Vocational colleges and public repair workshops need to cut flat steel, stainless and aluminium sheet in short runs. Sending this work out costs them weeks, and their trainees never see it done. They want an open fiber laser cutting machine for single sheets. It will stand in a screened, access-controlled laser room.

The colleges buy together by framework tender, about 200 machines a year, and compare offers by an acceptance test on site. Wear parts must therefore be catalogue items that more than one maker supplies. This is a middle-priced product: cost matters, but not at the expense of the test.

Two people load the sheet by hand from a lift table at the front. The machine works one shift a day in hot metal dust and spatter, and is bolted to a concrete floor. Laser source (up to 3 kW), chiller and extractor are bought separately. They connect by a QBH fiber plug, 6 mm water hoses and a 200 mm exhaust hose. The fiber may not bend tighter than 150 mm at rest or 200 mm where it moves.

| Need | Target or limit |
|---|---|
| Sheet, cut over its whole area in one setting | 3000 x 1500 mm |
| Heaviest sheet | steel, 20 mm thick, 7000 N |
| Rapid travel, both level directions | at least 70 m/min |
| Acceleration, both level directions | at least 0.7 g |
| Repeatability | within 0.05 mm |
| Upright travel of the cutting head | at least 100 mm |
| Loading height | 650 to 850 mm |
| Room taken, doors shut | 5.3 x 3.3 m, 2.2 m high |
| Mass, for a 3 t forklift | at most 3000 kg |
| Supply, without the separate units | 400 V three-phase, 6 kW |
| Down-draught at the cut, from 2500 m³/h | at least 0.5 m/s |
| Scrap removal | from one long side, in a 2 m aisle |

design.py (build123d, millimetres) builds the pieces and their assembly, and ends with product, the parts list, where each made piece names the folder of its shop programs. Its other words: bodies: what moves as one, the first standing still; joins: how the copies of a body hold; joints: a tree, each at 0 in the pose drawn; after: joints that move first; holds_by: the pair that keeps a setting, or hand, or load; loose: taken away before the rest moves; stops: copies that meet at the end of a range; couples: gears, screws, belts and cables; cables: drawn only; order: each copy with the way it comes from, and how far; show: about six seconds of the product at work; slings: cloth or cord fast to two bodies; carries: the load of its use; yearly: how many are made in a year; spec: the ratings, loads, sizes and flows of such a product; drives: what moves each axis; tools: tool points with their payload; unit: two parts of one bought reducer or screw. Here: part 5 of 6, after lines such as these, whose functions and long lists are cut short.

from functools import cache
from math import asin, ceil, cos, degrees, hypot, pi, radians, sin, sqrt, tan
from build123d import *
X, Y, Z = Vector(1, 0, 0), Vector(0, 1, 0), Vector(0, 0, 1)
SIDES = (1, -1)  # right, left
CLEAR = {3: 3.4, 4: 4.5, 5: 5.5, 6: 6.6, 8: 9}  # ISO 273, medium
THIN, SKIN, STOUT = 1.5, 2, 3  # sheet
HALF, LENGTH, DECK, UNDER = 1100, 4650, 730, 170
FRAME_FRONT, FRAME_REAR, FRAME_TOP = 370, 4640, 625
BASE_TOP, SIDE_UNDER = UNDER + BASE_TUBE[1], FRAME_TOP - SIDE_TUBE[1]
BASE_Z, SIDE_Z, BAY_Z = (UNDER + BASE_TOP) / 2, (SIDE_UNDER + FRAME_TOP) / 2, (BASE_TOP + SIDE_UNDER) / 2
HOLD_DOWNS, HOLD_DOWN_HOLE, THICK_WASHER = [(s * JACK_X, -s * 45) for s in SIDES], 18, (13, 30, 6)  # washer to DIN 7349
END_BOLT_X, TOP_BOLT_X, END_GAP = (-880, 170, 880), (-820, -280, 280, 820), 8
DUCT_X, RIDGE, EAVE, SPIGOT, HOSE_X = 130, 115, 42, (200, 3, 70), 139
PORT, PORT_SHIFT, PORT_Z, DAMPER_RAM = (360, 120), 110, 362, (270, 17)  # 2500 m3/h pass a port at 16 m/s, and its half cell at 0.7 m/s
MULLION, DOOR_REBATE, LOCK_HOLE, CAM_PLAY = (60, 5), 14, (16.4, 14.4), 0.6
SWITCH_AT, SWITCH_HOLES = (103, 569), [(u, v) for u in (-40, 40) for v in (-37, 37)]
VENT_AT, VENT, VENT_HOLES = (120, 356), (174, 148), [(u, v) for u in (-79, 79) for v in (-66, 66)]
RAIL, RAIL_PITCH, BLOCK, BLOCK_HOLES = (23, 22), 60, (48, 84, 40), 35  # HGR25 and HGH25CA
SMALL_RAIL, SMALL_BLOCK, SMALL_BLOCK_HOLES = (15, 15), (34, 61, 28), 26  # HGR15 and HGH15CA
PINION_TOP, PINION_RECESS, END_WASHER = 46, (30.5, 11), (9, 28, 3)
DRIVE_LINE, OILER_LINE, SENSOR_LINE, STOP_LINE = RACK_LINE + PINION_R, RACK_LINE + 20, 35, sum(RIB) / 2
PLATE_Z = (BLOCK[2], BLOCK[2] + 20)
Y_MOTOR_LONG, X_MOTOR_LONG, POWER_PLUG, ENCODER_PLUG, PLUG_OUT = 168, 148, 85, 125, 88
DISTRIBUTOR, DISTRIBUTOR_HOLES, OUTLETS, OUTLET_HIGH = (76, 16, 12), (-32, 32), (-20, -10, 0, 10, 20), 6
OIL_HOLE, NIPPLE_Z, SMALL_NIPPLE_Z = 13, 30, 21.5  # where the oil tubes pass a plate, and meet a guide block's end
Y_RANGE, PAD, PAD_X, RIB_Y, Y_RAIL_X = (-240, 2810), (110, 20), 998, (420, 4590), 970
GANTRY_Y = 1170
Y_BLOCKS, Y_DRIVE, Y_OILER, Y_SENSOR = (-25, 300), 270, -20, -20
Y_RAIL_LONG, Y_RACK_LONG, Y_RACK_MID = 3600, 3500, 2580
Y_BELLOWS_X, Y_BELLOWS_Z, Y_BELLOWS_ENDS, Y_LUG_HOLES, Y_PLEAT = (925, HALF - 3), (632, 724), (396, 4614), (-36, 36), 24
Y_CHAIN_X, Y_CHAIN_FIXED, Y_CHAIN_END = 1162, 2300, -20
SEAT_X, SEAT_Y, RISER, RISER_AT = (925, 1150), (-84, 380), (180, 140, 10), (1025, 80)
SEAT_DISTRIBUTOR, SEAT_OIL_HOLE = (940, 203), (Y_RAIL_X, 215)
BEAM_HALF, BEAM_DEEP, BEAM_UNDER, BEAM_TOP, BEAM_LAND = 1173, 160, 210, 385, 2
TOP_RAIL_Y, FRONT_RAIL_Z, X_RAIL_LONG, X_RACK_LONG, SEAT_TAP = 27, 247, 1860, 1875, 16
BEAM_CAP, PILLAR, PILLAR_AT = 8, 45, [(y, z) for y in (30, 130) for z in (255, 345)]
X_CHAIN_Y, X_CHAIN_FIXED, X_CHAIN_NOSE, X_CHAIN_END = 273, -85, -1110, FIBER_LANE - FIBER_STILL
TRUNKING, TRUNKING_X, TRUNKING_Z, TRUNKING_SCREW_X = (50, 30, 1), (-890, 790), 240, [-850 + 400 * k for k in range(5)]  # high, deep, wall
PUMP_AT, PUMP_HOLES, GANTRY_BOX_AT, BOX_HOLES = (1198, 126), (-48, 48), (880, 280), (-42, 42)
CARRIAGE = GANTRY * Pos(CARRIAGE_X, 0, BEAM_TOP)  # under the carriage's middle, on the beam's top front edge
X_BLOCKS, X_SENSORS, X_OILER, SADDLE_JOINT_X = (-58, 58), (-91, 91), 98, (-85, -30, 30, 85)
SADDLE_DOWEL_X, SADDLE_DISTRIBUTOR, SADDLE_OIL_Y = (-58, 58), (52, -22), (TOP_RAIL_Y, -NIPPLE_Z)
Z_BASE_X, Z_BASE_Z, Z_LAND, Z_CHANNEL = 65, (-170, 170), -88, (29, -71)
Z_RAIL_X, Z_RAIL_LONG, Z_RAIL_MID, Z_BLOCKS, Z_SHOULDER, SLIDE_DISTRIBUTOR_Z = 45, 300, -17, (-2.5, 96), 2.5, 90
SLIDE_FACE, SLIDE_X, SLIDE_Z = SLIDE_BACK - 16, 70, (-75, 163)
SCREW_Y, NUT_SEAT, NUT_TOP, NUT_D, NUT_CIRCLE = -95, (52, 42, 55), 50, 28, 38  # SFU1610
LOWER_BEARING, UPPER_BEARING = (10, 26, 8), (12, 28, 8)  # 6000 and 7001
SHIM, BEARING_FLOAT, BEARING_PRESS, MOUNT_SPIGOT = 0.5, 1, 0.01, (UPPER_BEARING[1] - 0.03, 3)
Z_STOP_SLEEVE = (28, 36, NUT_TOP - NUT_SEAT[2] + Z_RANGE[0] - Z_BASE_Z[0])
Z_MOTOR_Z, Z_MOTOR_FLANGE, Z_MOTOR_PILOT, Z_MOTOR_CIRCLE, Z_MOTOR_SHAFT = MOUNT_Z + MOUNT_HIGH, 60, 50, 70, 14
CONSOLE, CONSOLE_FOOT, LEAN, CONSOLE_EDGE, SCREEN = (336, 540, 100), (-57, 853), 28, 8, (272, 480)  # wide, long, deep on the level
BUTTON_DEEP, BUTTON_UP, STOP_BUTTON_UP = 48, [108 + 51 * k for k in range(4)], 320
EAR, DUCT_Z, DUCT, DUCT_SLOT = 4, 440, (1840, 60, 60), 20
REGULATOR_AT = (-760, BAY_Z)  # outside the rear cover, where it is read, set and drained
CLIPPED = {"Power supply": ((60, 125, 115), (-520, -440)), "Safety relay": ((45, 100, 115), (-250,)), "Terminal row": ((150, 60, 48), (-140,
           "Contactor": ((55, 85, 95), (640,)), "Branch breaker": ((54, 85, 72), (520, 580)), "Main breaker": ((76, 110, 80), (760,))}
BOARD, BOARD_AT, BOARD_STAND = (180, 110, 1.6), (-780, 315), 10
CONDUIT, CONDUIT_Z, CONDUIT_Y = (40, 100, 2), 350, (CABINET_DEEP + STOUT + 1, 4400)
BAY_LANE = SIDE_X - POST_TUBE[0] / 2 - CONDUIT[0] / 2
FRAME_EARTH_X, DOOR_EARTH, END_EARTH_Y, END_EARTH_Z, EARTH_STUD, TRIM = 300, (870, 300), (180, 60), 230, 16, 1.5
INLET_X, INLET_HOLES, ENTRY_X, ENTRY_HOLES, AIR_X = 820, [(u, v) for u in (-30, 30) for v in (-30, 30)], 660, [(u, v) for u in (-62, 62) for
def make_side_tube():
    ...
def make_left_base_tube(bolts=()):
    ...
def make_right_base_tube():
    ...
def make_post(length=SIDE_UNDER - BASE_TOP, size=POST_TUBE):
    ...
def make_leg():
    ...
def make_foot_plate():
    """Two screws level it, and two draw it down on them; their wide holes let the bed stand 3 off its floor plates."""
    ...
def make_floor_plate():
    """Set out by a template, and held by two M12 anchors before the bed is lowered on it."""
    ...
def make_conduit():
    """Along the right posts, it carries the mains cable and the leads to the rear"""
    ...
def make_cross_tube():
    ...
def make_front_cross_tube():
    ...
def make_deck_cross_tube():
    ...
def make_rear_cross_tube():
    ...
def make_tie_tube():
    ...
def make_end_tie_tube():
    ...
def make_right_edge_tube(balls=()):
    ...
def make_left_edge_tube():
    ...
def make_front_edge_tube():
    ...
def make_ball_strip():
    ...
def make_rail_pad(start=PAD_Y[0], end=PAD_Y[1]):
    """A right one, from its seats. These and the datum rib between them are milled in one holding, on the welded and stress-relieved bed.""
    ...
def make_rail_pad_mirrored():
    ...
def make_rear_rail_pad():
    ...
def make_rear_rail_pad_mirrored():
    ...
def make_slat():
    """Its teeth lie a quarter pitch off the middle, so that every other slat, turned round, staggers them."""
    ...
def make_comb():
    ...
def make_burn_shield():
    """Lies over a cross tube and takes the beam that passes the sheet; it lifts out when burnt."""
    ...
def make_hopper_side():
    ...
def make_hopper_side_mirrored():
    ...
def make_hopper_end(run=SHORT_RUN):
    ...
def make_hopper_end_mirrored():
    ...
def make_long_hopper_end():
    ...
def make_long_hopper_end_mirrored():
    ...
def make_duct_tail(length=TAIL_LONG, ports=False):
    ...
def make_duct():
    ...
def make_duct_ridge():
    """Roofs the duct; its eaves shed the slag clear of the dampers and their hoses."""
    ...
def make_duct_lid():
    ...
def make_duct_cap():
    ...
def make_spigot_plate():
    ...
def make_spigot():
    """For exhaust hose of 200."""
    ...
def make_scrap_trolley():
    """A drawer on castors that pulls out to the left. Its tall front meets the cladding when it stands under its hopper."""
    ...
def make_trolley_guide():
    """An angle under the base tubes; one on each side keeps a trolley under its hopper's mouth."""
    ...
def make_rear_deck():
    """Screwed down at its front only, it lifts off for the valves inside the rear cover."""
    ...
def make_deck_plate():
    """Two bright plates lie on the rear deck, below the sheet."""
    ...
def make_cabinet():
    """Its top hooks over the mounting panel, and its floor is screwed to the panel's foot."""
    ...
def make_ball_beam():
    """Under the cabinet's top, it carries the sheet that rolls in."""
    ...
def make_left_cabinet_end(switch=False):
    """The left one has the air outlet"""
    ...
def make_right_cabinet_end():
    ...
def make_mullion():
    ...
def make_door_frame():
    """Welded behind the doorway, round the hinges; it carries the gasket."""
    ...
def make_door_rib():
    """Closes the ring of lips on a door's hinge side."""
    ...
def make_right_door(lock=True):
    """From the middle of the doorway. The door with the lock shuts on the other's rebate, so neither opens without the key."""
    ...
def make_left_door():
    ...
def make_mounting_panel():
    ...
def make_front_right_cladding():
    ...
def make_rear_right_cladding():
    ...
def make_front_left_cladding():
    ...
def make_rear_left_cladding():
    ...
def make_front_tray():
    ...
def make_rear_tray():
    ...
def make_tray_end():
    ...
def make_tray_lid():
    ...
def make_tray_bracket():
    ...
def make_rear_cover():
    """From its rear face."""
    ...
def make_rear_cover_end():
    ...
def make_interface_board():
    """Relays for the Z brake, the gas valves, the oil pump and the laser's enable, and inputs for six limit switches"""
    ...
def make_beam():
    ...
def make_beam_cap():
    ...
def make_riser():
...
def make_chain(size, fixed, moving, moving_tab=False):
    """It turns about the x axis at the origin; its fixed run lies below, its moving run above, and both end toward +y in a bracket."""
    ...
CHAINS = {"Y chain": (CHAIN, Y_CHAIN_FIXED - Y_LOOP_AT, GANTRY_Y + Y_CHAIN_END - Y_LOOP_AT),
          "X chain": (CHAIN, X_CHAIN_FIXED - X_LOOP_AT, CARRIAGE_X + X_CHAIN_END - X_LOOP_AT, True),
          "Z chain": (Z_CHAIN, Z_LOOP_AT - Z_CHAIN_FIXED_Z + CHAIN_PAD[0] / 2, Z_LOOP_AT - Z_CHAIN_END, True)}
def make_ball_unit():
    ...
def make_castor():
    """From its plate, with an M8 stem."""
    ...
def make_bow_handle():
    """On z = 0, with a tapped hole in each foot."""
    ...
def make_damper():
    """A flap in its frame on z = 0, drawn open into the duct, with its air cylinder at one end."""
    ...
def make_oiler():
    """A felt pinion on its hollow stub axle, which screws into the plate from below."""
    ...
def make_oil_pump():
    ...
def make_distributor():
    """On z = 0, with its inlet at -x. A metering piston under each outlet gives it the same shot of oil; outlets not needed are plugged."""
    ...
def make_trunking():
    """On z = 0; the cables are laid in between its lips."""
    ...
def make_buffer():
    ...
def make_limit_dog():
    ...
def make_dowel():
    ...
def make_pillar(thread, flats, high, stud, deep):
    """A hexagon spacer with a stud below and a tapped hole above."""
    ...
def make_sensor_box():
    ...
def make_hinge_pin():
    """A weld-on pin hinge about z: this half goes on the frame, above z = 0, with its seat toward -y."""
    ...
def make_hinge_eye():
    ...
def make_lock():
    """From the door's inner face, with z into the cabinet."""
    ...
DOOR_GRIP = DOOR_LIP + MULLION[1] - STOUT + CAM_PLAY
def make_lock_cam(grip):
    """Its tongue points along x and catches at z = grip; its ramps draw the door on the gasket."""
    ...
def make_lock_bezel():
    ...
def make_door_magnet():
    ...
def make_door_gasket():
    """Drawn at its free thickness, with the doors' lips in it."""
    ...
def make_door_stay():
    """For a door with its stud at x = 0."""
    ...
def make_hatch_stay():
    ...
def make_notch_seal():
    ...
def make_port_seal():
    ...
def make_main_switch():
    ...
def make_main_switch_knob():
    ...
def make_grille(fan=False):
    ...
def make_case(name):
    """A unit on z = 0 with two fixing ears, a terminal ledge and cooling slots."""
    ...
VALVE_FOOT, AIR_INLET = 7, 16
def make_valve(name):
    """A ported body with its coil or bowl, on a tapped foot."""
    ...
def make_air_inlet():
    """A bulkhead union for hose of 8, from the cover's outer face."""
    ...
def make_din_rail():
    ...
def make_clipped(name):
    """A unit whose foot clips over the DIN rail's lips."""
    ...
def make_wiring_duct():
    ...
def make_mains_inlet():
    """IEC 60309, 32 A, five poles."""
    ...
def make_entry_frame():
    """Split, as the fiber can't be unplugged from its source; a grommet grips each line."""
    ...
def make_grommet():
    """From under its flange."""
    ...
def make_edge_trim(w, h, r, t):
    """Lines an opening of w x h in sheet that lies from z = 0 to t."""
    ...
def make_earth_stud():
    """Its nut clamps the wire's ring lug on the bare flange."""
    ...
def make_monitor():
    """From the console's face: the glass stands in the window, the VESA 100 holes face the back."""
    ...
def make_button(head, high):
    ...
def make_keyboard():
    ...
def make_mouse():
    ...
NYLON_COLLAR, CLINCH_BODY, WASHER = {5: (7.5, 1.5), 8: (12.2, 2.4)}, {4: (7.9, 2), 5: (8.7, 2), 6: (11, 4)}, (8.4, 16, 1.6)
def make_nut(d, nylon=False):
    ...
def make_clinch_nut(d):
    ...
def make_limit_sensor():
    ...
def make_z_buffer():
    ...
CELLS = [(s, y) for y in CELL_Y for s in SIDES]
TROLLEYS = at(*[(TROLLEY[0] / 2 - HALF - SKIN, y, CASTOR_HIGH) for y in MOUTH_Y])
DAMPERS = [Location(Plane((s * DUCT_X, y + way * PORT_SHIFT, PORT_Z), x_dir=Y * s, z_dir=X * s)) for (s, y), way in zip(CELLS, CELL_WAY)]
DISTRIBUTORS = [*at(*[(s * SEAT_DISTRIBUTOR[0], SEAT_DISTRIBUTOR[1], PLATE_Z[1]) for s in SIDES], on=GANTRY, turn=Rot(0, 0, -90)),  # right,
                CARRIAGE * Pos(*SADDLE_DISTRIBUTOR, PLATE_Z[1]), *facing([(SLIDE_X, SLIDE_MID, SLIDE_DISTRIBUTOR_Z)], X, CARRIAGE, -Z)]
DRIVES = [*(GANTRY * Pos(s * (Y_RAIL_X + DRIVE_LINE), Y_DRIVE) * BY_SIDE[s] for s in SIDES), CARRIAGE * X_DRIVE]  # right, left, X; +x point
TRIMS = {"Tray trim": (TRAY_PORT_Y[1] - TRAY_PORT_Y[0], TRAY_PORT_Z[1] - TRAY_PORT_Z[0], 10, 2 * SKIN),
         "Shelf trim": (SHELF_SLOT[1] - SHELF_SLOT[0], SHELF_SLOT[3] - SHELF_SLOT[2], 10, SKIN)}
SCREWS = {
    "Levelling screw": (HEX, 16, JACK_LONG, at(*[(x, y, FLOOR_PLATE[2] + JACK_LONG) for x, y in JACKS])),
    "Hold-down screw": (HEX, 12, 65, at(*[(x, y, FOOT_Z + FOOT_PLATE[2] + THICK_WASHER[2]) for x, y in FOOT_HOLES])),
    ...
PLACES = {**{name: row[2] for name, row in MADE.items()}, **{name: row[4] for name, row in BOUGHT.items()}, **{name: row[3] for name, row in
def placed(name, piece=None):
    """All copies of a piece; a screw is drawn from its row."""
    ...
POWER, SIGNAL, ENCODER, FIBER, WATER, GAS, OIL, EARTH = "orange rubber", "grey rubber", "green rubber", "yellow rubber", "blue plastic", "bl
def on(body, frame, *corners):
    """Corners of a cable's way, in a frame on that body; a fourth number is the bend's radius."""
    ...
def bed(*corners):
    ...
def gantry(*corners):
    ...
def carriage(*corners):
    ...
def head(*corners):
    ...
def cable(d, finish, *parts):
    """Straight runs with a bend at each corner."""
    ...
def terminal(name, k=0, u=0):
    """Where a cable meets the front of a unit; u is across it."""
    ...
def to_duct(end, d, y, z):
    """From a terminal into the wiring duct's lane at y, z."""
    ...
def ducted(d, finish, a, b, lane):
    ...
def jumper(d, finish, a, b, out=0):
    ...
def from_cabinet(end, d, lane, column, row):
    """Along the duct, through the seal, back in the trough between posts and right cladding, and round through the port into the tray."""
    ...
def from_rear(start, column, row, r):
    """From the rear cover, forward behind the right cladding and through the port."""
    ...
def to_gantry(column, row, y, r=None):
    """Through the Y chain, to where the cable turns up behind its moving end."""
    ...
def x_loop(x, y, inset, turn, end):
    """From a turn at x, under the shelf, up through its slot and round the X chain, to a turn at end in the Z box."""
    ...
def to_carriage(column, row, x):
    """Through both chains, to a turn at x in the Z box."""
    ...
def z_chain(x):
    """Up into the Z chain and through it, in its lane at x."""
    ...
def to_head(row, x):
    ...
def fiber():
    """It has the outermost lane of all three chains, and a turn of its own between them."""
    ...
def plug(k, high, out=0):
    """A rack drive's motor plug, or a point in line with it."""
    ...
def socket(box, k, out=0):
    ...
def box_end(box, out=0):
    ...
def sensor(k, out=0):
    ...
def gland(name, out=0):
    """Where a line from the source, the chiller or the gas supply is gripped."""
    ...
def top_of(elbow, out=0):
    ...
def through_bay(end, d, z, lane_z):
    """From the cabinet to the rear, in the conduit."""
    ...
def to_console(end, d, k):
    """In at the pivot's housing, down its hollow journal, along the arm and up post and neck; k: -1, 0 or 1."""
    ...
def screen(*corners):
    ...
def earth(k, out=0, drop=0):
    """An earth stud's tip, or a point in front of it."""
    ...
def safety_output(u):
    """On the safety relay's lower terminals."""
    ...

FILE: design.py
def air_hose(k):
    """From the valve island along the duct to a damper's cylinder; the right-hand ones cross over the duct."""
    side, rank, port = CELLS[k][0], k // 2, (DAMPERS[k] * Pos(DAMPER_RAM[0], 10, HOSE_X - DUCT_X)).position
    start, x, z = terminal("Valve island", 0, 20 * k - 50), side * HOSE_X, SIDE_UNDER - 16 - 7 * rank
    turn, over = FRAME_REAR - 160 - 40 * rank - 20 * (side > 0), SIDE_UNDER + 12
    crossing = [(start.X, turn, over), (x + 40, turn, over), (x, turn - 150, z)] if side > 0 else [(start.X, turn, z), (x, turn - 150, z)]
    return cable(6, WATER, bed(start, (start.X, turn + 50, start.Z), *crossing, (x, port.Y, z), port))


OILED = ("gantry", "gantry", "carriage", "head")  # the body of each distributor


def outlet(k, n, out):
    """From the n-th outlet of a distributor, straight out of it."""
    return on(OILED[k], DISTRIBUTORS[k], *((OUTLETS[n], 0, DISTRIBUTOR[2] + OUTLET_HIGH + z) for z in (0, out)))


def inlet(k, out):
    return on(OILED[k], DISTRIBUTORS[k], *((-DISTRIBUTOR[0] / 2 - x, 0, DISTRIBUTOR[2] / 2) for x in (out, 0)))


def seat_oil(k, side):
    """Down through a seat to its two blocks, and round the riser to the felt pinion."""
    x, y = side * SEAT_OIL_HOLE[0], SEAT_OIL_HOLE[1]
    blocks = [cable(4, OIL, outlet(k, n, out), gantry((x, y + e * 2.5, 78 + out), (x, y + e * 2.5, NIPPLE_Z), (x, block_y - e * BLOCK[1] / 2, NIPPLE_Z)))
              for n, out, e, block_y in ((2, 22, -1, Y_BLOCKS[0]), (0, 16, 1, Y_BLOCKS[1]))]
    return [*blocks, cable(4, OIL, outlet(k, 4, 22), gantry(*((side * x, y, z) for x, y, z in ((975, 165, 100), (1122, 165, 100), (1122, Y_OILER, 100), (OILER_X, Y_OILER, 100), (OILER_X, Y_OILER, PLATE_Z[1] - 2)))))]


def saddle_oil(n, side, y, z):
    """Down through the saddle, between two blocks and into one of them."""
    out = 16 + 6 * n
    return cable(4, OIL, outlet(2, n, out), carriage((side * 2.5, y, 78 + out), (side * 2.5, y, z), (side * (X_BLOCKS[1] - BLOCK[1] / 2), y, z)))


def slide_oil(n, out, *corners):
    """Round the Z slide's edge and in behind it; corners: (x, z)."""
    y, x = Z_LAND - SMALL_NIPPLE_Z, SLIDE_X + DISTRIBUTOR[2] + OUTLET_HIGH + out
    return cable(4, OIL, outlet(3, n, out), on("head", CARRIAGE, (x, y, corners[0][1]), *((u, y, z) for u, z in corners)))


def pump_oil(k, y):
    """From the pump's top, through the X chain in its lane at y, to a turn in the Z box."""
    x, start = PUMP_AT[0] + 14, Vector(PUMP_AT[0], PUMP_AT[1] + 20 * k - 10, PLATE_Z[1] + STOUT + 125)
    return gantry(start, start + Z * (17 + 8 * k), (x, y, start.Z + 17 + 8 * k)) + x_loop(x, y, (31, 18)[k], 30, (-45, OIL_LANE)[k])


INLET_PINS, SWITCH_REAR, BUTTON_END = Vector(INLET_X, LENGTH - 35, BAY_Z), Vector(HALF - 40, SWITCH_AT[0] + 30, SWITCH_AT[1]), CONSOLE[0] / 2 - 42
Z_PLUGS = [(s * Z_PLUG[0], SCREW_Y + Z_PLUG[1], Z_MOTOR_Z + Z_PLUG[2]) for s in SIDES]
OIL_LANE, Z_BLOCK_TOPS = 2, [z + SMALL_BLOCK[1] / 2 for z in Z_BLOCKS]
BEHIND_BEAM, PUMP_FACE, OILER_X = BEAM_DEEP + 14, Vector(PUMP_AT[0] - 20, PUMP_AT[1], 165), Y_RAIL_X + OILER_LINE
DRIVE_INLETS = [terminal("Servo drive", k, 28) for k in range(3)] + [terminal("Z servo drive", 0, 20)]
BUS_PORTS = [terminal("Motion controller", 0, 80), *(terminal("Servo drive", k, 12) for k in range(3)), terminal("Z servo drive", 0, 8)]
STOP_INPUTS = [end - X * 7 for end in DRIVE_INLETS]
EARTH_BAR = [terminal("Terminal row", 1, u) for u in (-60, -44)]
MAINS = [
    cable(15, GAS, bed(INLET_PINS, INLET_PINS - Y * 80, (BAY_LANE, CONDUIT_Y[1] + 30, 386), (BAY_LANE, 250, 386), (SWITCH_REAR.X, 230, SWITCH_REAR.Z), SWITCH_REAR)),
    cable(12, GAS, bed((HALF - 70, *SWITCH_AT), (880, *SWITCH_AT), (CLIPPED["Main breaker"][1][0] + 20, 160, 352), terminal("Main breaker", 0, 20))),
    jumper(12, GAS, terminal("Main breaker", 0, -20), terminal("Line filter", 0, 15)),
    jumper(10, GAS, terminal("Line filter", 0, -20), terminal("Terminal row", 1, 55), 40),
    jumper(8, GAS, terminal("Terminal row", 1, 30), terminal("Branch breaker", 1, -12), 14),
    jumper(8, GAS, terminal("Terminal row", 1, 10), terminal("Branch breaker", 0, -12)),
    jumper(8, GAS, terminal("Branch breaker", 1, 12), terminal("Contactor", 0, 12)),
    *(jumper(7, GAS, terminal("Contactor", 0, -20 + 8 * k), end, 8 * (3 - k)) for k, end in enumerate(DRIVE_INLETS)),
    ducted(7, GAS, terminal("Branch breaker", 0, 12), terminal("Power supply", 1, 20), 0),
    jumper(7, GAS, terminal("Power supply", 1, 4), terminal("Power supply", 0, 20)),
    *(ducted(6, GAS, terminal("Servo drive", k, 0), terminal("Braking resistor", 2 - k), 1 + k) for k in range(3)),
    cable(5, EARTH, bed(EARTH_BAR[0], EARTH_BAR[0] - Y * 40), earth(0, 68), earth(0)),
    cable(5, EARTH, bed(INLET_PINS - X * 16, INLET_PINS - X * 16 - Y * 30), earth(1, 47), earth(1)),
    cable(5, EARTH, bed(EARTH_BAR[1], (EARTH_BAR[1].X, END_EARTH_Y[0], EARTH_BAR[1].Z), (EARTH_BAR[1].X, END_EARTH_Y[0], END_EARTH_Z)), earth(2)),
    *(cable(4, EARTH, earth(k), earth(k, 40), earth(k, 110, 35), earth(k + 2, 40, 70), earth(k + 2, 30), earth(k + 2)) for k in (3, 4))]
CONTROL = [
    jumper(5, SIGNAL, terminal("Power supply", 1, -20), terminal("Terminal row", 0, -66), 30),
    ducted(5, SIGNAL, terminal("Power supply", 0, -20), terminal("Computer", 0, 40), 1),
    *(ducted(5, SIGNAL, terminal("Terminal row", 0, -40 + 14 * k), end, 2 + k) for k, end in enumerate([terminal("Motion controller", 0, -20), terminal("Height controller", 0, -40)])),
    jumper(5, SIGNAL, safety_output(-7), terminal("supply"), 30),
    jumper(4, SIGNAL, safety_output(0), terminal("Motion controller", 0, -35), 60),
    *(jumper(4, SIGNAL, a + Z * 8, b - Z * 8, 66) for a, b in zip([safety_output(7) - Z * 8, *STOP_INPUTS], STOP_INPUTS)),
    jumper(5, SIGNAL, terminal("Terminal row", 0, -54), terminal("Safety relay", 0, 6)),
    cable(4, SIGNAL, to_duct(terminal("Terminal row", 0, 40), 4, 306, DUCT_Z + 20), bed((980, 306, DUCT_Z + 20), (980, *VENT_AT), (HALF - 45, *VENT_AT))),
    ducted(4, SIGNAL, terminal("Safety relay", 0, 0), terminal("Contactor", 0, 22), 8),
    jumper(6, SIGNAL, terminal("Computer", 0, 80), terminal("Motion controller", 0, -80)),
    jumper(6, SIGNAL, terminal("Motion controller", 0, 60), terminal("Height controller", 0, -55)),
    ducted(8, SIGNAL, terminal("Motion controller", 0, -50), terminal("controller"), 11),
    ducted(4, SIGNAL, terminal("brake"), terminal("Z servo drive", 0, -2), 7),
    *(jumper(5, ENCODER, a + Z * 6, b - Z * 6, 50) for a, b in zip(BUS_PORTS, BUS_PORTS[1:])),
    cable(7, SIGNAL, through_bay(terminal("Motion controller", 0, 20), 7, 370, DUCT_Z - 10), bed((gland("source").X, FRAME_REAR - 130, BAY_Z + 40), gland("source", 70), gland("source"))),
    cable(6, SIGNAL, through_bay(terminal("valves", 0, 6), 6, 350, DUCT_Z - 20), bed((520, FRAME_REAR - 200, 440), terminal("Gas valve") + (0, -50, 45), terminal("Gas valve") + (0, 9, 45))),
    jumper(4, SIGNAL, terminal("Gas valve", 0) + (0, 9, 58), terminal("Gas valve", 1) + (0, 9, 58), 10),
    cable(5, SIGNAL, through_bay(terminal("Motion controller", 0, 10), 5, 340, DUCT_Z + 17), bed((500, FRAME_REAR - 220, 420), terminal("Proportional valve") + (0, -60, 50), terminal("Proportional valve") + (0, 4, 50))),
    cable(5, SIGNAL, through_bay(terminal("valves", 0, -5), 5, 360, DUCT_Z + 24), bed((gland("enable").X + 20, FRAME_REAR - 120, BAY_Z - 30), gland("enable", 70), gland("enable"))),
    cable(6, FIBER, through_bay(terminal("Safety relay", 0, 15), 6, 330, DUCT_Z), bed((gland("interlock").X + 30, FRAME_REAR - 130, BAY_Z - 40), gland("interlock", 70), gland("interlock"))),

    cable(6, SIGNAL, through_bay(terminal("Motion controller", 0, 0), 6, 320, DUCT_Z + 10),
          bed((220, CONDUIT_Y[1] + 10, 320), (170, CONDUIT_Y[1] + 10, SIDE_UNDER + 24), (-180, CONDUIT_Y[1] + 10, SIDE_UNDER + 24), (-400, FRAME_REAR - 120, BAY_Z + 20),
              terminal("Valve island") + (0, -40, 40), terminal("Valve island") + (0, 4, 40))),
    cable(7, GAS, to_console(terminal("Computer", 0, 0), 7, 0), screen((0, 55, 120), (0, 55, 190))),
    cable(5, FIBER, to_console(terminal("Safety relay", 0, -6), 5, -1), screen((102, 70, 120), (102, BUTTON_DEEP, STOP_BUTTON_UP), (BUTTON_END + THIN, BUTTON_DEEP, STOP_BUTTON_UP))),
    cable(6, SIGNAL, to_console(terminal("Motion controller", 0, 40), 6, 1), screen((-7, BUTTON_DEEP - 8, BUTTON_UP[0]), (BUTTON_END, BUTTON_DEEP - 4, BUTTON_UP[0]))),
    *(cable(3, SIGNAL, screen(*((x, BUTTON_DEEP + 4, up) for x, up in ((BUTTON_END, a + 3), (112, a + 3), (112, b - 3), (BUTTON_END, b - 3))))) for a, b in zip(BUTTON_UP, BUTTON_UP[1:3])),
    *(cable(3, FIBER, screen(*((x, BUTTON_DEEP + 4 * s, up) for x, up in ((BUTTON_END + THIN, STOP_BUTTON_UP - 5), (112, STOP_BUTTON_UP - 5), (112, BUTTON_UP[3]), (BUTTON_END, BUTTON_UP[3]))))) for s in SIDES),
    cable(3, SIGNAL, screen(*((x, BUTTON_DEEP - 4, up) for x, up in ((BUTTON_END, BUTTON_UP[2]), (112, BUTTON_UP[2]), (112, BUTTON_UP[0] + 6), (BUTTON_END, BUTTON_UP[0] + 6)))))]
SERVOS = [
    *(cable(d, finish, from_cabinet(terminal("Servo drive", 2, u) + Z * 8, d, 1, 1, row), to_gantry(1, row, y), plug(0, high, out), plug(0, high))
      for d, finish, u, row, y, high, out in ((10, POWER, -28, 3, 400, POWER_PLUG, 40), (7, ENCODER, -14, 4, 420, ENCODER_PLUG, 60))),
    *(cable(d, finish, from_cabinet(terminal("Servo drive", 1, u), d, 0, 2, row), to_gantry(2, row, y), gantry((Y_CHAIN_X, BEHIND_BEAM, z), (-955, BEHIND_BEAM, z)), plug(1, high, 80), plug(1, high))
      for d, finish, u, row, y, z, high in ((10, POWER, -28, 0, 200, TRUNKING_Z + 5, POWER_PLUG), (7, ENCODER, -14, 1, 215, TRUNKING_Z + 16, ENCODER_PLUG))),
    *(cable(d, finish, from_cabinet(terminal("Servo drive", 0, u) + Z * 8, d, 2, 3, row), to_carriage(3, row, 35 + out), plug(2, high, out), plug(2, high))
      for d, finish, u, row, high, out in ((10, POWER, -28, 3, POWER_PLUG, 65), (7, ENCODER, -14, 2, ENCODER_PLUG, 45))),
    *(cable(d, finish, from_cabinet(terminal("Z servo drive", 0, u), d, 2, 3, row), to_carriage(3, row, end[0]), carriage((end[0], 150, end[2]), end))
      for d, finish, u, row, end in ((8, POWER, -20, 1, Z_PLUGS[0]), (7, ENCODER, -10, 0, Z_PLUGS[1])))]
LIMITS = [
    cable(6, SIGNAL, from_cabinet(terminal("gantry"), 6, 0, 2, 2), to_gantry(2, 2, 226), gantry((Y_CHAIN_X + 10, 215, 200)), box_end(0, 240), box_end(0)),
    cable(6, SIGNAL, from_cabinet(terminal("carriage"), 6, 2, 3, 4), to_carriage(3, 4, -28), carriage((-28, 290, 255), (-28, 198, 255)), box_end(1, 31), box_end(1)),
    cable(4, SIGNAL, sensor(0), sensor(0, 58), gantry((905, Y_SENSOR, 150), (905, 215, 150)), socket(0, 3, 23), socket(0, 3)),
    cable(4, SIGNAL, sensor(1), sensor(1, 58), gantry((-905, Y_SENSOR, 150), (-905, BEHIND_BEAM, 150), (-905, BEHIND_BEAM, TRUNKING_Z - 15), (TRUNKING_X[1] + 20, BEHIND_BEAM, TRUNKING_Z - 15)), socket(0, 0, 30), socket(0, 0)),
    cable(4, SIGNAL, socket(0, 2), socket(0, 2, 40), gantry((915, 190, 175), (1140, BEHIND_BEAM, 175)), gantry(PUMP_FACE + (-25, 20, 10), PUMP_FACE + (0, 20, 10))),
    cable(4, SIGNAL, sensor(2), sensor(2, 74), socket(1, 0, 40), socket(1, 0)),
    cable(4, SIGNAL, sensor(3), sensor(3, 38), carriage((-80, 50, 130)), socket(1, 1, 90), socket(1, 1)),
    *(cable(4, SIGNAL, sensor(k), sensor(k, out), socket(1, k - 2, 223 - out), socket(1, k - 2)) for k, out in ((4, 60), (5, 30)))]
TO_HEAD = [
    cable(10, FIBER, fiber()),
    cable(8, SIGNAL, from_cabinet(terminal("Height controller", 0, 30), 8, 1, 4, 1), to_head(1, 42), head(Vector(HEAD_PLUG) + Z * 60, HEAD_PLUG)),
    cable(6, WATER, from_rear(gland("water in"), 4, 2, 60), to_head(2, 22), head((22, -55, 480), Vector(PLUG_NIPPLES[0]) - Y * 33, PLUG_NIPPLES[0])),
    cable(6, WATER, head(PLUG_NIPPLES[1], Vector(PLUG_NIPPLES[1]) - Y * 36, top_of(WATER_ELBOWS[0], 60), top_of(WATER_ELBOWS[0]))),
    cable(6, WATER, from_rear(gland("water out"), 4, 3, 60), to_head(3, 32), head(top_of(WATER_ELBOWS[1], 120), top_of(WATER_ELBOWS[1]))),
    cable(6, WATER, head(WATER_LOOP[0], Vector(WATER_LOOP[0]) + X * 28, Vector(WATER_LOOP[1]) + X * 28, WATER_LOOP[1])),
    cable(8, GAS, from_rear(terminal("Gas valve", 0, 16) - Z * 12, 4, 4, 28), to_head(4, 12), head((72, 0, 380), (72, GAS_ELBOW[1], 200), top_of(GAS_ELBOW, 30), top_of(GAS_ELBOW)))]
HOSES = [
    jumper(8, GAS, gland("nitrogen"), terminal("Gas valve", 0, 14) + Z * 8),
    jumper(8, GAS, gland("oxygen"), terminal("Proportional valve", 0, -16) + Z * 16, 14),
    jumper(8, GAS, terminal("Proportional valve", 0, 16), terminal("Gas valve", 1, -14)),
    jumper(8, GAS, terminal("Gas valve", 1, 14) - Z * 12, terminal("Gas valve", 0, -14) - Z * 12),
    cable(8, WATER, bed(*((x, LENGTH + y, BAY_Z - 30 * (x < AIR_X)) for x, y in ((REGULATOR_AT[0] + 28, 45), (AIR_X - 60, 45)))), bed((AIR_X, LENGTH + 55, BAY_Z), (AIR_X, LENGTH + AIR_INLET, BAY_Z))),
    jumper(8, WATER, Vector(AIR_X, LENGTH - AIR_INLET, BAY_Z), terminal("Valve island", 0, -62) - Z * 10),
    *(air_hose(k) for k in range(len(CELLS))),
    cable(4, OIL, gantry(PUMP_FACE - (0, 12, 30), PUMP_FACE - (25, 12, 30), (1150, 160, 135), (995, 160, 135), (995, 262, 135), (SEAT_DISTRIBUTOR[0], 262, 135)), inlet(0, 21)),
    cable(4, OIL, gantry(PUMP_FACE - (0, 24, 0), PUMP_FACE - (25, 24, 0), (PUMP_FACE.X - 25, BEHIND_BEAM, PUMP_FACE.Z), (1100, BEHIND_BEAM, TRUNKING_Z - 7), (-SEAT_DISTRIBUTOR[0], BEHIND_BEAM, TRUNKING_Z - 7), (-SEAT_DISTRIBUTOR[0], 262, TRUNKING_Z - 7)), inlet(1, 21)),
    cable(4, OIL, pump_oil(0, X_CHAIN_Y - 44), carriage((-45, 170, 410), (0, SADDLE_DISTRIBUTOR[1], 410)), inlet(2, 14)),
    cable(4, OIL, pump_oil(1, X_CHAIN_Y + 42), z_chain(OIL_LANE), on("head", CARRIAGE, (SLIDE_X + 6, SLIDE_FACE - 14, 330)), inlet(3, 80)),
    *seat_oil(0, 1), *seat_oil(1, -1),
    *(saddle_oil(n, side, y, z) for n, (side, y, z) in enumerate((s, y, z) for y, z in zip(SADDLE_OIL_Y[::-1], (FRONT_RAIL_Z - BEAM_TOP, NIPPLE_Z)) for s in SIDES)),
    cable(4, OIL, outlet(2, 4, 67), carriage((X_OILER, TOP_RAIL_Y + OILER_LINE, 145), (X_OILER, TOP_RAIL_Y + OILER_LINE, PLATE_Z[1] - 2))),
    slide_oil(4, 14, (Z_RAIL_X, 43), (Z_RAIL_X, Z_BLOCK_TOPS[0])), slide_oil(3, 19, (19, NUT_TOP + 5)), slide_oil(2, 24, (Z_RAIL_X, 141), (Z_RAIL_X, Z_BLOCK_TOPS[1])),
    slide_oil(1, 19, (-Z_RAIL_X, 147), (-Z_RAIL_X, Z_BLOCK_TOPS[1])), slide_oil(0, 14, (-66, 153), (-66, 62), (-Z_RAIL_X, 41), (-Z_RAIL_X, Z_BLOCK_TOPS[0]))]
CABLES = [*MAINS, *CONTROL, *SERVOS, *LIMITS, *TO_HEAD, *HOSES]

if __name__ == "__main__":
    assembly = Compound(children=[
        *placed("Right side tube", make_side_tube()),  # Right side tube
        *placed("Left side tube", make_side_tube()),  # Left side tube
        *placed("Right base tube", make_right_base_tube()),  # Right base tube
        *placed("Left base tube", make_left_base_tube()),  # Left base tube
        *placed("Post", make_post()),  # Post
        *placed("Conduit", make_conduit()),  # Conduit
        *placed("Leg", make_leg()),  # Leg
        *placed("Foot plate", make_foot_plate()),  # Foot plate
        *placed("Floor plate", make_floor_plate()),  # Floor plate
        *placed("Front cross tube", make_front_cross_tube()),  # Front cross tube
        *placed("Cross tube", make_cross_tube()),  # Cross tube
        *placed("Deck cross tube", make_deck_cross_tube()),  # Deck cross tube
        *placed("Rear cross tube", make_rear_cross_tube()),  # Rear cross tube
        *placed("Tie tube", make_tie_tube()),  # Tie tube
        *placed("End tie tube", make_end_tie_tube()),  # End tie tube
        *placed("Right edge tube", make_right_edge_tube()),  # Right edge tube
        *placed("Left edge tube", make_left_edge_tube()),  # Left edge tube
        *placed("Front edge tube", make_front_edge_tube()),  # Front edge tube
        *placed("Ball strip", make_ball_strip()),  # Ball strip
        *placed("Rail pad", make_rail_pad()),  # Rail pad
        *placed("Rail pad mirrored", make_rail_pad_mirrored()),  # Rail pad mirrored
        *placed("Rear rail pad", make_rear_rail_pad()),  # Rear rail pad
        *placed("Rear rail pad mirrored", make_rear_rail_pad_mirrored()),  # Rear rail pad mirrored
        *placed("Slat", make_slat()),  # Slat
        *placed("Comb", make_comb()),  # Comb
        *placed("Burn shield", make_burn_shield()),  # Burn shield
        *placed("Hopper side", make_hopper_side()),  # Hopper side
        *placed("Hopper side mirrored", make_hopper_side_mirrored()),  # Hopper side mirrored
        *placed("Hopper end", make_hopper_end()),  # Hopper end
        *placed("Hopper end mirrored", make_hopper_end_mirrored()),  # Hopper end mirrored
        *placed("Long hopper end", make_long_hopper_end()),  # Long hopper end
        *placed("Long hopper end mirrored", make_long_hopper_end_mirrored()),  # Long hopper end mirrored
        *placed("Duct", make_duct()),  # Duct
        *placed("Duct tail", make_duct_tail()),  # Duct tail
        *placed("Duct ridge", make_duct_ridge()),  # Duct ridge
        *placed("Duct lid", make_duct_lid()),  # Duct lid
        *placed("Duct cap", make_duct_cap()),  # Duct cap
        *placed("Spigot plate", make_spigot_plate()),  # Spigot plate
        *placed("Spigot", make_spigot()),  # Spigot
        *placed("Scrap trolley", make_scrap_trolley()),  # Scrap trolley
        *placed("Trolley guide", make_trolley_guide()),  # Trolley guide
        *placed("Rear deck", make_rear_deck()),  # Rear deck
        *placed("Deck plate", make_deck_plate()),  # Deck plate
        *placed("Cabinet", make_cabinet()),  # Cabinet
        *placed("Ball beam", make_ball_beam()),  # Ball beam
        *placed("Right cabinet end", make_right_cabinet_end()),  # Right cabinet end
        *placed("Left cabinet end", make_left_cabinet_end()),  # Left cabinet end
        *placed("Mullion", make_mullion()),  # Mullion
        *placed("Door frame", make_door_frame()),  # Door frame
        *placed("Door rib", make_door_rib()),  # Door rib
        *placed("Right door", make_right_door()),  # Right door
        *placed("Left door", make_left_door()),  # Left door
        *placed("Mounting panel", make_mounting_panel()),  # Mounting panel
        *placed("Front right cladding", make_front_right_cladding()),  # Front right cladding
        *placed("Rear right cladding", make_rear_right_cladding()),  # Rear right cladding
        *placed("Front left cladding", make_front_left_cladding()),  # Front left cladding
        *placed("Rear left cladding", make_rear_left_cladding()),  # Rear left cladding
        *placed("Front tray", make_front_tray()),  # Front tray
        *placed("Rear tray", make_rear_tray()),  # Rear tray
        *placed("Tray end", make_tray_end()),  # Tray end
        *placed("Tray lid", make_tray_lid()),  # Tray lid
        *placed("Tray bracket", make_tray_bracket()),  # Tray bracket
        *placed("Rear cover", make_rear_cover()),  # Rear cover
        *placed("Rear cover end", make_rear_cover_end()),  # Rear cover end
        *placed("Interface board", make_interface_board()),  # Interface board
        *placed("Beam", make_beam()),  # Beam
        *placed("Beam cap", make_beam_cap()),  # Beam cap
        *placed("Riser", make_riser()),  # Riser
        *placed("Right seat", make_right_seat()),  # Right seat
        *placed("Left seat", make_left_seat()),  # Left seat
        *placed("Drive plate", make_drive_plate()),  # Drive plate
        *placed("Push block", make_push_block()),  # Push block
        *placed("End stop", make_end_stop()),  # End stop
        *placed("Striker", make_striker()),  # Striker
        *placed("Chain shelf", make_chain_shelf()),  # Chain shelf
        *placed("Chain hanger", make_chain_hanger()),  # Chain hanger
        *placed("Right cover", make_right_cover()),  # Right cover
        *placed("Right cover face", make_right_cover_face()),  # Right cover face
        *placed("Right cover wall", make_right_cover_wall()),  # Right cover wall
        *placed("Hatch", make_hatch()),  # Hatch
        *placed("Hatch stop", make_hatch_stop()),  # Hatch stop
        *placed("Left cover", make_left_cover()),  # Left cover
        *placed("Left cover face", make_left_cover_face()),  # Left cover face
        *placed("Motor hood", make_motor_hood()),  # Motor hood
        *placed("Motor hood wall", make_motor_hood_wall()),  # Motor hood wall
        *placed("Saddle top", make_saddle_top()),  # Saddle top
        *placed("Saddle front", make_saddle_front()),  # Saddle front
        *placed("Z base", make_z_base()),  # Z base
        *placed("Z foot", make_z_foot()),  # Z foot
        *placed("Z bearing plate", make_z_bearing_plate()),  # Z bearing plate
        *placed("Z motor mount", make_z_motor_mount()),  # Z motor mount
        *placed("Nut seat", make_nut_seat()),  # Nut seat
        *placed("Z slide", make_z_slide()),  # Z slide
        *placed("Limit vane", make_limit_vane()),  # Limit vane
        *placed("Chain fork", make_chain_fork()),  # Chain fork
        *placed("Chain post", make_chain_post()),  # Chain post
        *placed("Right box side", make_right_box_side()),  # Right box side
        *placed("Left box side", make_left_box_side()),  # Left box side
        *placed("Box roof", make_box_roof()),  # Box roof
        *placed("Box back", make_box_back()),  # Box back
        *placed("Box front", make_box_front()),  # Box front
        *placed("Window", make_window()),  # Window
        *placed("Chain collar", make_chain_collar()),  # Chain collar
        *placed("Cover lug", make_cover_lug()),  # Cover lug
        *placed("Pivot plate", make_pivot_plate()),  # Pivot plate
        *placed("Pivot web", make_pivot_web()),  # Pivot web
        *placed("Pivot housing", make_pivot_housing()),  # Pivot housing
        *placed("Pivot bush", make_pivot_bush()),  # Pivot bush
        *placed("Pivot hub", make_pivot_hub()),  # Pivot hub
        *placed("Pivot retainer", make_pivot_retainer()),  # Pivot retainer
        *placed("Arm cheek", make_arm_cheek()),  # Arm cheek
        *placed("Arm belly", make_arm_belly()),  # Arm belly
        *placed("Arm back", make_arm_back()),  # Arm back
        *placed("Elbow cover", make_elbow_cover()),  # Elbow cover
        *placed("Arm post", make_arm_post()),  # Arm post
        *placed("Keyboard shelf", make_keyboard_shelf()),  # Keyboard shelf
        *placed("Neck", make_neck()),  # Neck
        *placed("Console", make_console()),  # Console
        *placed("Console base", make_console_base()),  # Console base
        *placed("Right console side", make_right_console_side()),  # Right console side
        *placed("Left console side", make_left_console_side()),  # Left console side
        *placed("Console back", make_console_back()),  # Console back
        *placed("Y rail", make_rail(Y_RAIL_LONG)),  # Y rail
        *placed("X rail", make_rail(X_RAIL_LONG)),  # X rail
        *placed("Z rail", make_rail(Z_RAIL_LONG, SMALL_RAIL, 4, 5)),  # Z rail
        *placed("Y block", make_guide_block()),  # Y block
        *placed("X block", make_guide_block()),  # X block
        *placed("Z block", make_guide_block(SMALL_BLOCK, SMALL_RAIL, SMALL_BLOCK_HOLES, 4, 5)),  # Z block
        *placed("Y rack", make_rack(Y_RACK_LONG)),  # Y rack
        *placed("X rack", make_rack(X_RACK_LONG)),  # X rack
        *placed("Pinion", make_pinion()),  # Pinion
        *placed("Reducer", make_reducer()),  # Reducer
        *placed("Reducer output", make_reducer_output()),  # Reducer output
        *placed("End washer", make_ring(*END_WASHER)),  # End washer
        *placed("Dowel", make_dowel()),  # Dowel
        *placed("Reducer input", make_reducer_input()),  # Reducer input
        *placed("Y servo", make_servo(Y_MOTOR_LONG)),  # Y servo
        *placed("Y servo shaft", make_servo_shaft()),  # Y servo shaft
        *placed("X servo", make_servo(X_MOTOR_LONG)),  # X servo
        *placed("X servo shaft", make_servo_shaft()),  # X servo shaft
        *placed("Z servo", make_z_servo()),  # Z servo
        *placed("Z servo shaft", make_servo_shaft(Z_MOTOR_SHAFT, 30)),  # Z servo shaft
        *placed("Ball screw", make_ball_screw()),  # Ball screw
        *placed("Ball nut", make_ball_nut()),  # Ball nut
        *placed("Upper bearing inner ring", make_ring(UPPER_BEARING[0], 17.1, UPPER_BEARING[2])),  # Upper bearing inner ring
        *placed("Upper bearing outer ring", make_ring(17.2, *UPPER_BEARING[1:])),  # Upper bearing outer ring
        *placed("Bearing shim", make_ring(22, UPPER_BEARING[1], SHIM)),  # Bearing shim
        *placed("Lower bearing inner ring", make_ring(LOWER_BEARING[0], 15.1, LOWER_BEARING[2])),  # Lower bearing inner ring
        *placed("Lower bearing outer ring", make_ring(15.2, *LOWER_BEARING[1:])),  # Lower bearing outer ring
        *placed("Bearing locknut", make_locknut()),  # Bearing locknut
        *placed("Coupling", make_coupling()),  # Coupling
        *placed("Z buffer", make_z_buffer()),  # Z buffer
        *placed("Z stop sleeve", make_ring(*Z_STOP_SLEEVE)),  # Z stop sleeve
        *placed("Cutting head", make_cutting_head()),  # Cutting head
        *placed("Nozzle", make_nozzle()),  # Nozzle
        *placed("Fiber plug", make_fiber_plug()),  # Fiber plug
        *placed("Front bellows", make_y_bellows(Y_BELLOWS_ENDS[0], GANTRY_Y + SEAT_Y[0])),  # Front bellows
        *placed("Rear bellows", make_y_bellows(Y_BELLOWS_ENDS[1], GANTRY_Y + SEAT_Y[1])),  # Rear bellows
        *placed("Right beam bellows", make_x_bellows(1)),  # Right beam bellows
        *placed("Left beam bellows", make_x_bellows(-1)),  # Left beam bellows
        *placed("Y chain", make_chain(*CHAINS["Y chain"])),  # Y chain
        *placed("X chain", make_chain(*CHAINS["X chain"])),  # X chain
        *placed("Z chain", make_chain(*CHAINS["Z chain"])),  # Z chain
        *placed("Chain nut", make_nut(5, nylon=True)),  # Chain nut
        *placed("Ball unit", make_ball_unit()),  # Ball unit
        *placed("Castor", make_castor()),  # Castor
        *placed("Castor nut", make_nut(8, nylon=True)),  # Castor nut
        *placed("Bow handle", make_bow_handle()),  # Bow handle
        *placed("Damper", make_damper()),  # Damper
        *placed("Oiler", make_oiler()),  # Oiler
        *placed("Oil pump", make_oil_pump()),  # Oil pump
        *placed("Distributor", make_distributor()),  # Distributor
        *placed("Trunking", make_trunking()),  # Trunking
        *placed("Buffer", make_buffer()),  # Buffer
        *placed("Limit sensor", make_limit_sensor()),  # Limit sensor
        *placed("Sensor nut", make_nut(12)),  # Sensor nut
        *placed("Sensor locknut", make_nut(12)),  # Sensor locknut
        *placed("Limit dog", make_limit_dog()),  # Limit dog
        *placed("Cover pillar", make_pillar(6, 10, PILLAR, 7.5, 14)),  # Cover pillar
        *placed("Board pillar", make_pillar(3, 5.5, BOARD_STAND, 5, 7)),  # Board pillar
        *placed("Spacer", make_ring(CLEAR[6], 16, END_GAP)),  # Spacer
        *placed("Push nut", make_nut(8)),  # Push nut
        *placed("Drive washer", make_ring(*WASHER)),  # Drive washer
        *placed("Levelling nut", make_nut(16)),  # Levelling nut
        *placed("Hold-down washer", make_ring(*THICK_WASHER)),  # Hold-down washer
        *placed("Stay stud", make_earth_stud()),  # Stay stud
        *placed("Stay nut", make_nut(6)),  # Stay nut
        *placed("Door stay", make_door_stay()),  # Door stay
        *placed("Hatch stay", make_hatch_stay()),  # Hatch stay
        *placed("Door gasket", make_door_gasket()),  # Door gasket
        *placed("Earth stud", make_earth_stud()),  # Earth stud
        *placed("Earth nut", make_nut(6)),  # Earth nut
        *placed("Air inlet", make_air_inlet()),  # Air inlet
        *placed("Air inlet nut", make_nut(14)),  # Air inlet nut
        *placed("Notch seal", make_notch_seal()),  # Notch seal
        *placed("Port seal", make_port_seal()),  # Port seal
        *placed("Tray trim", make_edge_trim(*TRIMS["Tray trim"])),  # Tray trim
        *placed("Shelf trim", make_edge_trim(*TRIMS["Shelf trim"])),  # Shelf trim
        *placed("Sensor box", make_sensor_box()),  # Sensor box
        *placed("Hinge pin", make_hinge_pin()),  # Hinge pin
        *placed("Hinge eye", make_hinge_eye()),  # Hinge eye
        *placed("Door lock", make_lock()),  # Door lock
        *placed("Door cam", make_lock_cam(DOOR_GRIP)),  # Door cam
        *placed("Door lock bezel", make_lock_bezel()),  # Door lock bezel
        *placed("Hatch lock", make_lock()),  # Hatch lock
        *placed("Hatch cam", make_lock_cam(CAM_PLAY)),  # Hatch cam
        *placed("Hatch lock bezel", make_lock_bezel()),  # Hatch lock bezel
        *placed("Door magnet", make_door_magnet()),  # Door magnet
        *placed("Main switch", make_main_switch()),  # Main switch
        *placed("Main switch knob", make_main_switch_knob()),  # Main switch knob
        *placed("Filter fan", make_grille(True)),  # Filter fan
        *placed("Outlet grille", make_grille()),  # Outlet grille
        *placed("Computer", make_case("Computer")),  # Computer
        *placed("Motion controller", make_case("Motion controller")),  # Motion controller
        *placed("Height controller", make_case("Height controller")),  # Height controller
        *placed("Servo drive", make_case("Servo drive")),  # Servo drive
        *placed("Z servo drive", make_case("Z servo drive")),  # Z servo drive
        *placed("Braking resistor", make_case("Braking resistor")),  # Braking resistor
        *placed("Line filter", make_case("Line filter")),  # Line filter
        *placed("Gas valve", make_valve("Gas valve")),  # Gas valve
        *placed("Proportional valve", make_valve("Proportional valve")),  # Proportional valve
        *placed("Filter regulator", make_valve("Filter regulator")),  # Filter regulator
        *placed("Valve island", make_valve("Valve island")),  # Valve island
        *placed("DIN rail", make_din_rail()),  # DIN rail
        *placed("Power supply", make_clipped("Power supply")),  # Power supply
        *placed("Safety relay", make_clipped("Safety relay")),  # Safety relay
        *placed("Terminal row", make_clipped("Terminal row")),  # Terminal row
        *placed("Contactor", make_clipped("Contactor")),  # Contactor
        *placed("Branch breaker", make_clipped("Branch breaker")),  # Branch breaker
        *placed("Main breaker", make_clipped("Main breaker")),  # Main breaker
        *placed("Wiring duct", make_wiring_duct()),  # Wiring duct
        *placed("Mains inlet", make_mains_inlet()),  # Mains inlet
        *placed("Entry frame", make_entry_frame()),  # Entry frame
        *placed("Grommet", make_grommet()),  # Grommet
        *placed("Monitor", make_monitor()),  # Monitor
        *placed("Push button", make_button(22, 10)),  # Push button
        *placed("Stop button", make_button(40, 30)),  # Stop button
        *placed("Stop collar", make_ring(22.4, 46, THIN)),  # Stop collar
        *placed("Button nut", make_ring(22, 30, 7)),  # Button nut
        *placed("Keyboard", make_keyboard()),  # Keyboard
        *placed("Mouse", make_mouse()),  # Mouse
        *placed("Damper nut", make_clinch_nut(5)),  # Damper nut
        *placed("Deck nut", make_clinch_nut(5)),  # Deck nut
        *placed("Cabinet nut", make_clinch_nut(6)),  # Cabinet nut
        *placed("Grille nut", make_clinch_nut(4)),  # Grille nut
        *placed("Panel nut", make_clinch_nut(4)),  # Panel nut
        *placed("Lid nut", make_clinch_nut(4)),  # Lid nut
        *placed("Entry nut", make_clinch_nut(4)),  # Entry nut
        *placed("Hanger nut", make_clinch_nut(5)),  # Hanger nut
        *placed("Post nut", make_clinch_nut(4)),  # Post nut
        *placed("Fork nut", make_clinch_nut(5)),  # Fork nut
        *placed("Elbow nut", make_clinch_nut(5)),  # Elbow nut
        *placed("Levelling screw"),  # Levelling screw
        *placed("Hold-down screw"),  # Hold-down screw
        *placed("Y rail screw"),  # Y rail screw
        *placed("Y rack screw"),  # Y rack screw
        *placed("X rail screw"),  # X rail screw
        *placed("X rack screw"),  # X rack screw
        *placed("Z rail screw"),  # Z rail screw
        *placed("End stop screw"),  # End stop screw
        *placed("Striker screw"),  # Striker screw
        *placed("Dog screw"),  # Dog screw
        *placed("Tie bolt"),  # Tie bolt
        *placed("Seat screw"),  # Seat screw
        *placed("Reducer screw"),  # Reducer screw
        *placed("Hub screw"),  # Hub screw
        *placed("Pinion screw"),  # Pinion screw
        *placed("Shaft end screw"),  # Shaft end screw
        *placed("Drive screw"),  # Drive screw
        *placed("Motor screw"),  # Motor screw
        *placed("Push block screw"),  # Push block screw
        *placed("Push screw"),  # Push screw
        *placed("Saddle screw"),  # Saddle screw
        *placed("Saddle joint screw"),  # Saddle joint screw
        *placed("Z base screw"),  # Z base screw
        *placed("Z foot screw"),  # Z foot screw
        *placed("Bearing plate screw"),  # Bearing plate screw
        *placed("Z motor screw"),  # Z motor screw
        *placed("Ball nut screw"),  # Ball nut screw
        *placed("Nut seat screw"),  # Nut seat screw
        *placed("Z block screw"),  # Z block screw
        *placed("Head screw"),  # Head screw
        *placed("Fork screw"),  # Fork screw
        *placed("Vane screw"),  # Vane screw
        *placed("Chain post screw"),  # Chain post screw
        *placed("Shelf screw"),  # Shelf screw
        *placed("Hanger screw"),  # Hanger screw

        *placed("Pump screw"),  # Pump screw
        *placed("Distributor screw"),  # Distributor screw
        *placed("Trunking screw"),  # Trunking screw
        *placed("Sensor box screw"),  # Sensor box screw
        *placed("Chain screw"),  # Chain screw
        *placed("Z chain screw"),  # Z chain screw
        *placed("Y bellows screw"),  # Y bellows screw
        *placed("X bellows screw"),  # X bellows screw
        *placed("Box screw"),  # Box screw
        *placed("Roof screw"),  # Roof screw
        *placed("Cover screw"),  # Cover screw
        *placed("Cover foot screw"),  # Cover foot screw
        *placed("Damper screw"),  # Damper screw
        *placed("Deck screw"),  # Deck screw
        *placed("Deck plate screw"),  # Deck plate screw
        *placed("Ball beam screw"),  # Ball beam screw
        *placed("Ball strip screw"),  # Ball strip screw
        *placed("Ball unit screw"),  # Ball unit screw
        *placed("Handle screw"),  # Handle screw
        *placed("Cladding screw"),  # Cladding screw
        *placed("Skirt screw"),  # Skirt screw
        *placed("Bracket screw"),  # Bracket screw
        *placed("Lid screw"),  # Lid screw
        *placed("Panel bolt"),  # Panel bolt
        *placed("Rear cover bolt"),  # Rear cover bolt
        *placed("Cabinet screw"),  # Cabinet screw
        *placed("Case screw"),  # Case screw
        *placed("DIN screw"),  # DIN screw
        *placed("Duct screw"),  # Duct screw
        *placed("Board screw"),  # Board screw
        *placed("Valve screw"),  # Valve screw
        *placed("Entry screw"),  # Entry screw
        *placed("Grille screw"),  # Grille screw
        *placed("Pivot bolt"),  # Pivot bolt
        *placed("Swing stop"),  # Swing stop
        *placed("Retainer screw"),  # Retainer screw
        *placed("Elbow screw"),  # Elbow screw
        *placed("Console screw"),  # Console screw
        *placed("Monitor screw"),  # Monitor screw
    ])


# ================================================================ Product

def copies(text):
    """Copy names from a list such as "Beam, Riser 1, End stop 5-6"."""
    names = []
    for entry in map(str.strip, text.split(",")):
        name, numbers = (entry, f"1-{len(PLACES[entry])}") if entry in PLACES else entry.rsplit(" ", 1)
        names += [f"{name}-{k}" for k in range(int(numbers.split("-")[0]), int(numbers.split("-")[-1]) + 1)]
    return names


def joined(how, *pairs):
    """Each pair of lists is joined copy by copy; the shorter list is shared out evenly."""
    return [[a[k * len(a) // count], b[k * len(b) // count], how] for a, b in (map(copies, pair) for pair in pairs) for count in [max(len(a), len(b))] for k in range(count)]


def put(text, way=Z, travel=300):
    return [{"put": copies(text), "from": tuple(way), "travel": travel}]


def in_turn(text, way=Z, travel=300):
    """Copies that touch each other go in one after the other."""
    return [{"put": [copy], "from": tuple(way), "travel": travel} for copy in copies(text)]


def driven(text, travel=None, way=1, then=()):
    """Screws, and whatever else goes in along its own axis; then: the moves on from there, out of the machine."""
    steps = {}
    for copy in copies(text):
        name, k = copy.rsplit("-", 1)
        axis = tuple(round(way * v, 4) + 0.0 for v in Plane(PLACES[name][int(k) - 1]).z_dir)
        far = travel or SCREWS[name][2] + 4
        moves = {"path": [tuple(move) for move in (Vector(axis) * far, *then)]} if then else {"from": axis, "travel": far}
        steps.setdefault((name, axis), {"put": [], **moves})["put"].append(copy)
    return list(steps.values())


def led(text, *path):
    """Along several straight moves, from its place outward."""
    return [{"put": copies(text), "path": [tuple(move) for move in path]}]


def unit(name, steps, way=Z, travel=300, then=None):
    """Built on the bench, and fitted as one."""
    fitted = {"path": [tuple(way * travel), tuple(then)]} if then else {"from": tuple(way), "travel": travel}
    return [{"group": name, "steps": steps}, {"put": [f"@{name}"], **fitted}]


def hung(text):
    """A slack cord or foam strip, fed in by hand."""
    return [{"put": [copy], "in_place": "threaded"} for copy in copies(text)]


def with_nuts(piece, nuts, way, travel=300, then=()):
    """A piece of sheet, its clinch nuts pressed in on the bench."""
    return unit(piece.lower(), [*put(piece), *driven(nuts, 10, then=then)], way, travel)


def share(name, k, of=3):
    """The k-th of a piece's copies, shared out among like units."""
    count = len(PLACES[name]) // of
    return f"{name} {count * (k - 1) + 1}-{count * k}"


def under_base(name, travel):
    """What stands on the foot plates comes in from the side, round the leg."""
    return [step for k, side in enumerate(SIDES) for step in driven(share(name, k + 1, 2), travel, then=[Y * -130, X * 400 * side])]


TROLLEY_NUMBERS = range(1, len(TROLLEYS) + 1)
AXES = {"right": (1, "y", 1, "Y servo 1", "Y servo shaft 1", "Y rack-1"), "left": (2, "y", -1, "Y servo 2", "Y servo shaft 2", "Y rack-2"), "x": (3, "x", -1, "X servo", "X servo shaft", "X rack-1")}


def drive_case(name):
    """What stands still in one rack drive."""
    k, _, _, servo, _, _ = AXES[name]
    return ", ".join([servo, *(share(piece, k) for piece in ("Drive plate", "Push block", "Push nut", "Reducer", "Oiler", "Reducer screw", "Drive screw", "Drive washer", "Motor screw", "Push block screw", "Push screw"))])


def drive_fitted(name):
    k, _, _, servo, shaft, _ = AXES[name]
    away = Plane(DRIVES[k - 1]).x_dir
    gearbox = [*put(f"Reducer {k}, Reducer output {k}, Reducer input {k}"), *driven(f"Hub screw {k}", 80), *put(f"Drive plate {k}", -Z, 100), *driven(share("Reducer screw", k)), *put(f"Pinion {k}", -Z, 60),
               *driven(f"End washer {k}", 30), *driven(f"Shaft end screw {k}"), *driven(f"Pinion screw {k}", 20)]
    return [*put(f"Push block {k}"), *driven(share("Push block screw", k)), *unit(f"{name} drive", gearbox, Z, 260), *put(share("Drive washer", k), Z, 150), *driven(share("Drive screw", k)),
            *unit(f"{name} push screw", [*put(f"Push screw {k}"), *put(f"Push nut {k}", -away, 35)], away, 40), *put(f"{servo}, {shaft}"), *driven(share("Motor screw", k))]


BODIES = {
    "bed": [],
    "gantry": copies(f"""Beam, Beam cap, Riser, Right seat, Left seat, Y block, Seat screw, X rail, X rail screw, X rack, X rack screw, End stop 5-6, Buffer 5-6, End stop screw 9-12, Limit dog 5-6,
        Dog screw 9-12, Dowel 1-8, Tie bolt, Striker 1-4, Striker screw 1-8, Distributor 1-2, Distributor screw 1-4, Trunking, Trunking screw, Stay stud 5, Stay nut 5, Hatch stay,
        {drive_case("right")}, {drive_case("left")}, Limit sensor 1-2, Sensor nut 1-2, Sensor locknut 1-2, Sensor box 1, Sensor box screw 1-2, Chain shelf, Shelf trim, Shelf screw, X chain, Chain screw 3-6, Chain hanger, Hanger screw, Hanger nut,
        Chain nut 3-6, Oil pump, Pump screw, Right cover, Right cover face, Right cover wall, Hatch stop, Hinge pin 5-6, Left cover, Left cover face, Motor hood, Motor hood wall, Cover pillar, Cover screw,
        Cover foot screw, Front bellows, Rear bellows, Y bellows screw 9-16, X bellows screw 1-4"""),
    "carriage": copies(f"""Saddle top, Saddle front, X block, Saddle screw, Saddle joint screw, {drive_case("x")}, Limit sensor 3-6, Sensor nut 3-6, Sensor locknut 3-6, Z base, Z base screw, Z rail, Z rail screw, Z foot, Z foot screw,
        Z bearing plate, Bearing plate screw, Upper bearing outer ring, Bearing shim, Lower bearing outer ring, Z motor mount, Z servo, Z motor screw, Z buffer, Z stop sleeve, Chain post, Post nut, Chain post screw, Chain screw 7-10, Chain nut 7-10, Sensor box 2,
        Sensor box screw 3-4, Right box side, Left box side, Box roof, Box back, Box front, Window, Chain collar, Cover lug 1-4, Box screw, Z chain, Right beam bellows, Left beam bellows, X bellows screw 5-8,
        Cover lug 9-14, Roof screw, Dowel 9-16, Striker 5-6, Striker screw 9-12, Distributor 3, Distributor screw 5-6"""),
    "head": copies("""Z slide, Z block, Z block screw, Nut seat, Nut seat screw, Dowel 17-18, Ball nut, Ball nut screw, Limit vane, Vane screw, Distributor 4, Distributor screw 7-8,
        Chain fork, Fork nut, Fork screw, Z chain screw, Cutting head, Head screw, Nozzle, Fiber plug"""),
    **{f"{name} pinion": copies(f"Pinion {k}, Reducer output {k}, Pinion screw {k}, End washer {k}, Shaft end screw {k}") for name, (k, *_) in AXES.items()},
    **{f"{name} rotor": copies(f"{shaft}, Reducer input {k}, Hub screw {k}") for name, (k, _, _, _, shaft, _) in AXES.items()},
    "z screw": copies("Ball screw, Upper bearing inner ring, Lower bearing inner ring, Bearing locknut, Coupling, Z servo shaft"),
    "console": copies("""Pivot hub, Pivot retainer, Retainer screw, Grommet, Arm cheek, Arm belly, Arm back, Elbow cover, Elbow screw, Elbow nut, Arm post, Keyboard shelf, Neck, Console, Console base, Right console side, Left console side,
        Cover lug 5-8, Console back, Console screw, Monitor, Monitor screw, Push button, Stop button, Stop collar, Button nut, Keyboard, Mouse"""),
    "right door": copies("Right door, Hinge eye 1-2, Door lock, Door lock bezel, Earth stud 6, Earth nut 6, Door rib 1, Stay stud 1, Stay nut 1"),
    "left door": copies("Left door, Hinge eye 3-4, Earth stud 7, Earth nut 7, Door rib 2, Stay stud 3, Stay nut 3"),
    "hatch": copies("Hatch, Hinge eye 5-6, Hatch lock, Hatch lock bezel, Stay stud 6, Stay nut 6"),
    "door cam": copies("Door cam"),
    "hatch cam": copies("Hatch cam"),
    "switch knob": copies("Main switch knob"),
    **{f"trolley {k}": copies(f"Scrap trolley {k}, {share('Castor', k)}, {share('Castor nut', k)}, Bow handle {k}, {share('Handle screw', k)}") for k in TROLLEY_NUMBERS},
}

CROSS_TUBES, TIE_TUBES = "Front cross tube, Cross tube, Deck cross tube, Rear cross tube", "End tie tube, Tie tube"
CELL_FRONTS, CELL_REARS = "Front cross tube, Cross tube", "Cross tube, Deck cross tube"
JOINS = [
    *joined("weld", ("Post", "Right base tube, Left base tube"), ("Post", "Right side tube, Left side tube"), ("Leg", "Right base tube, Left base tube"), ("Foot plate", "Leg"),
            (CROSS_TUBES, "Right side tube"), (CROSS_TUBES, "Left side tube"), (TIE_TUBES, "Right base tube"), (TIE_TUBES, "Left base tube"),
            (CROSS_TUBES, "Right edge tube"), (CROSS_TUBES, "Left edge tube"), ("Front edge tube", "Front cross tube, Right edge tube, Left edge tube"), ("Ball strip", "Front edge tube"),
            ("Rail pad, Rear rail pad", "Right side tube"), ("Rail pad mirrored, Rear rail pad mirrored", "Left side tube"), ("Rail pad, Rail pad mirrored", "Rear rail pad, Rear rail pad mirrored"),
            ("Conduit", "Post 1-6"), ("Trolley guide", "Right base tube"), ("Trolley guide", "Left base tube"), ("Comb", CELL_FRONTS), ("Comb", CELL_REARS),
            ("Hopper side 1-2, Hopper side mirrored 3", "Right side tube"), ("Hopper side mirrored 1-2, Hopper side 3", "Left side tube"),
            *((end, "Cross tube, Cross tube 2") for end in ("Hopper end", "Hopper end mirrored")),
            *((end, "Front cross tube, Cross tube 1, Deck cross tube") for end in ("Long hopper end", "Long hopper end mirrored")),
            ("Duct, Duct tail", "End tie tube 1, Tie tube"), ("Duct, Duct tail", "Tie tube, End tie tube 2"), ("Duct ridge", CELL_FRONTS), ("Duct ridge", CELL_REARS), ("Duct lid", "Duct tail"), ("Duct cap", "Duct 1"), ("Spigot plate", "Duct tail, Spigot"),
            ("Spacer 1, Spacer 3, Spacer 5, Earth stud 1", "End tie tube 1"), ("Spacer 2, Spacer 4, Spacer 6", "Front cross tube"), ("Spacer 7-10", "Front edge tube"),
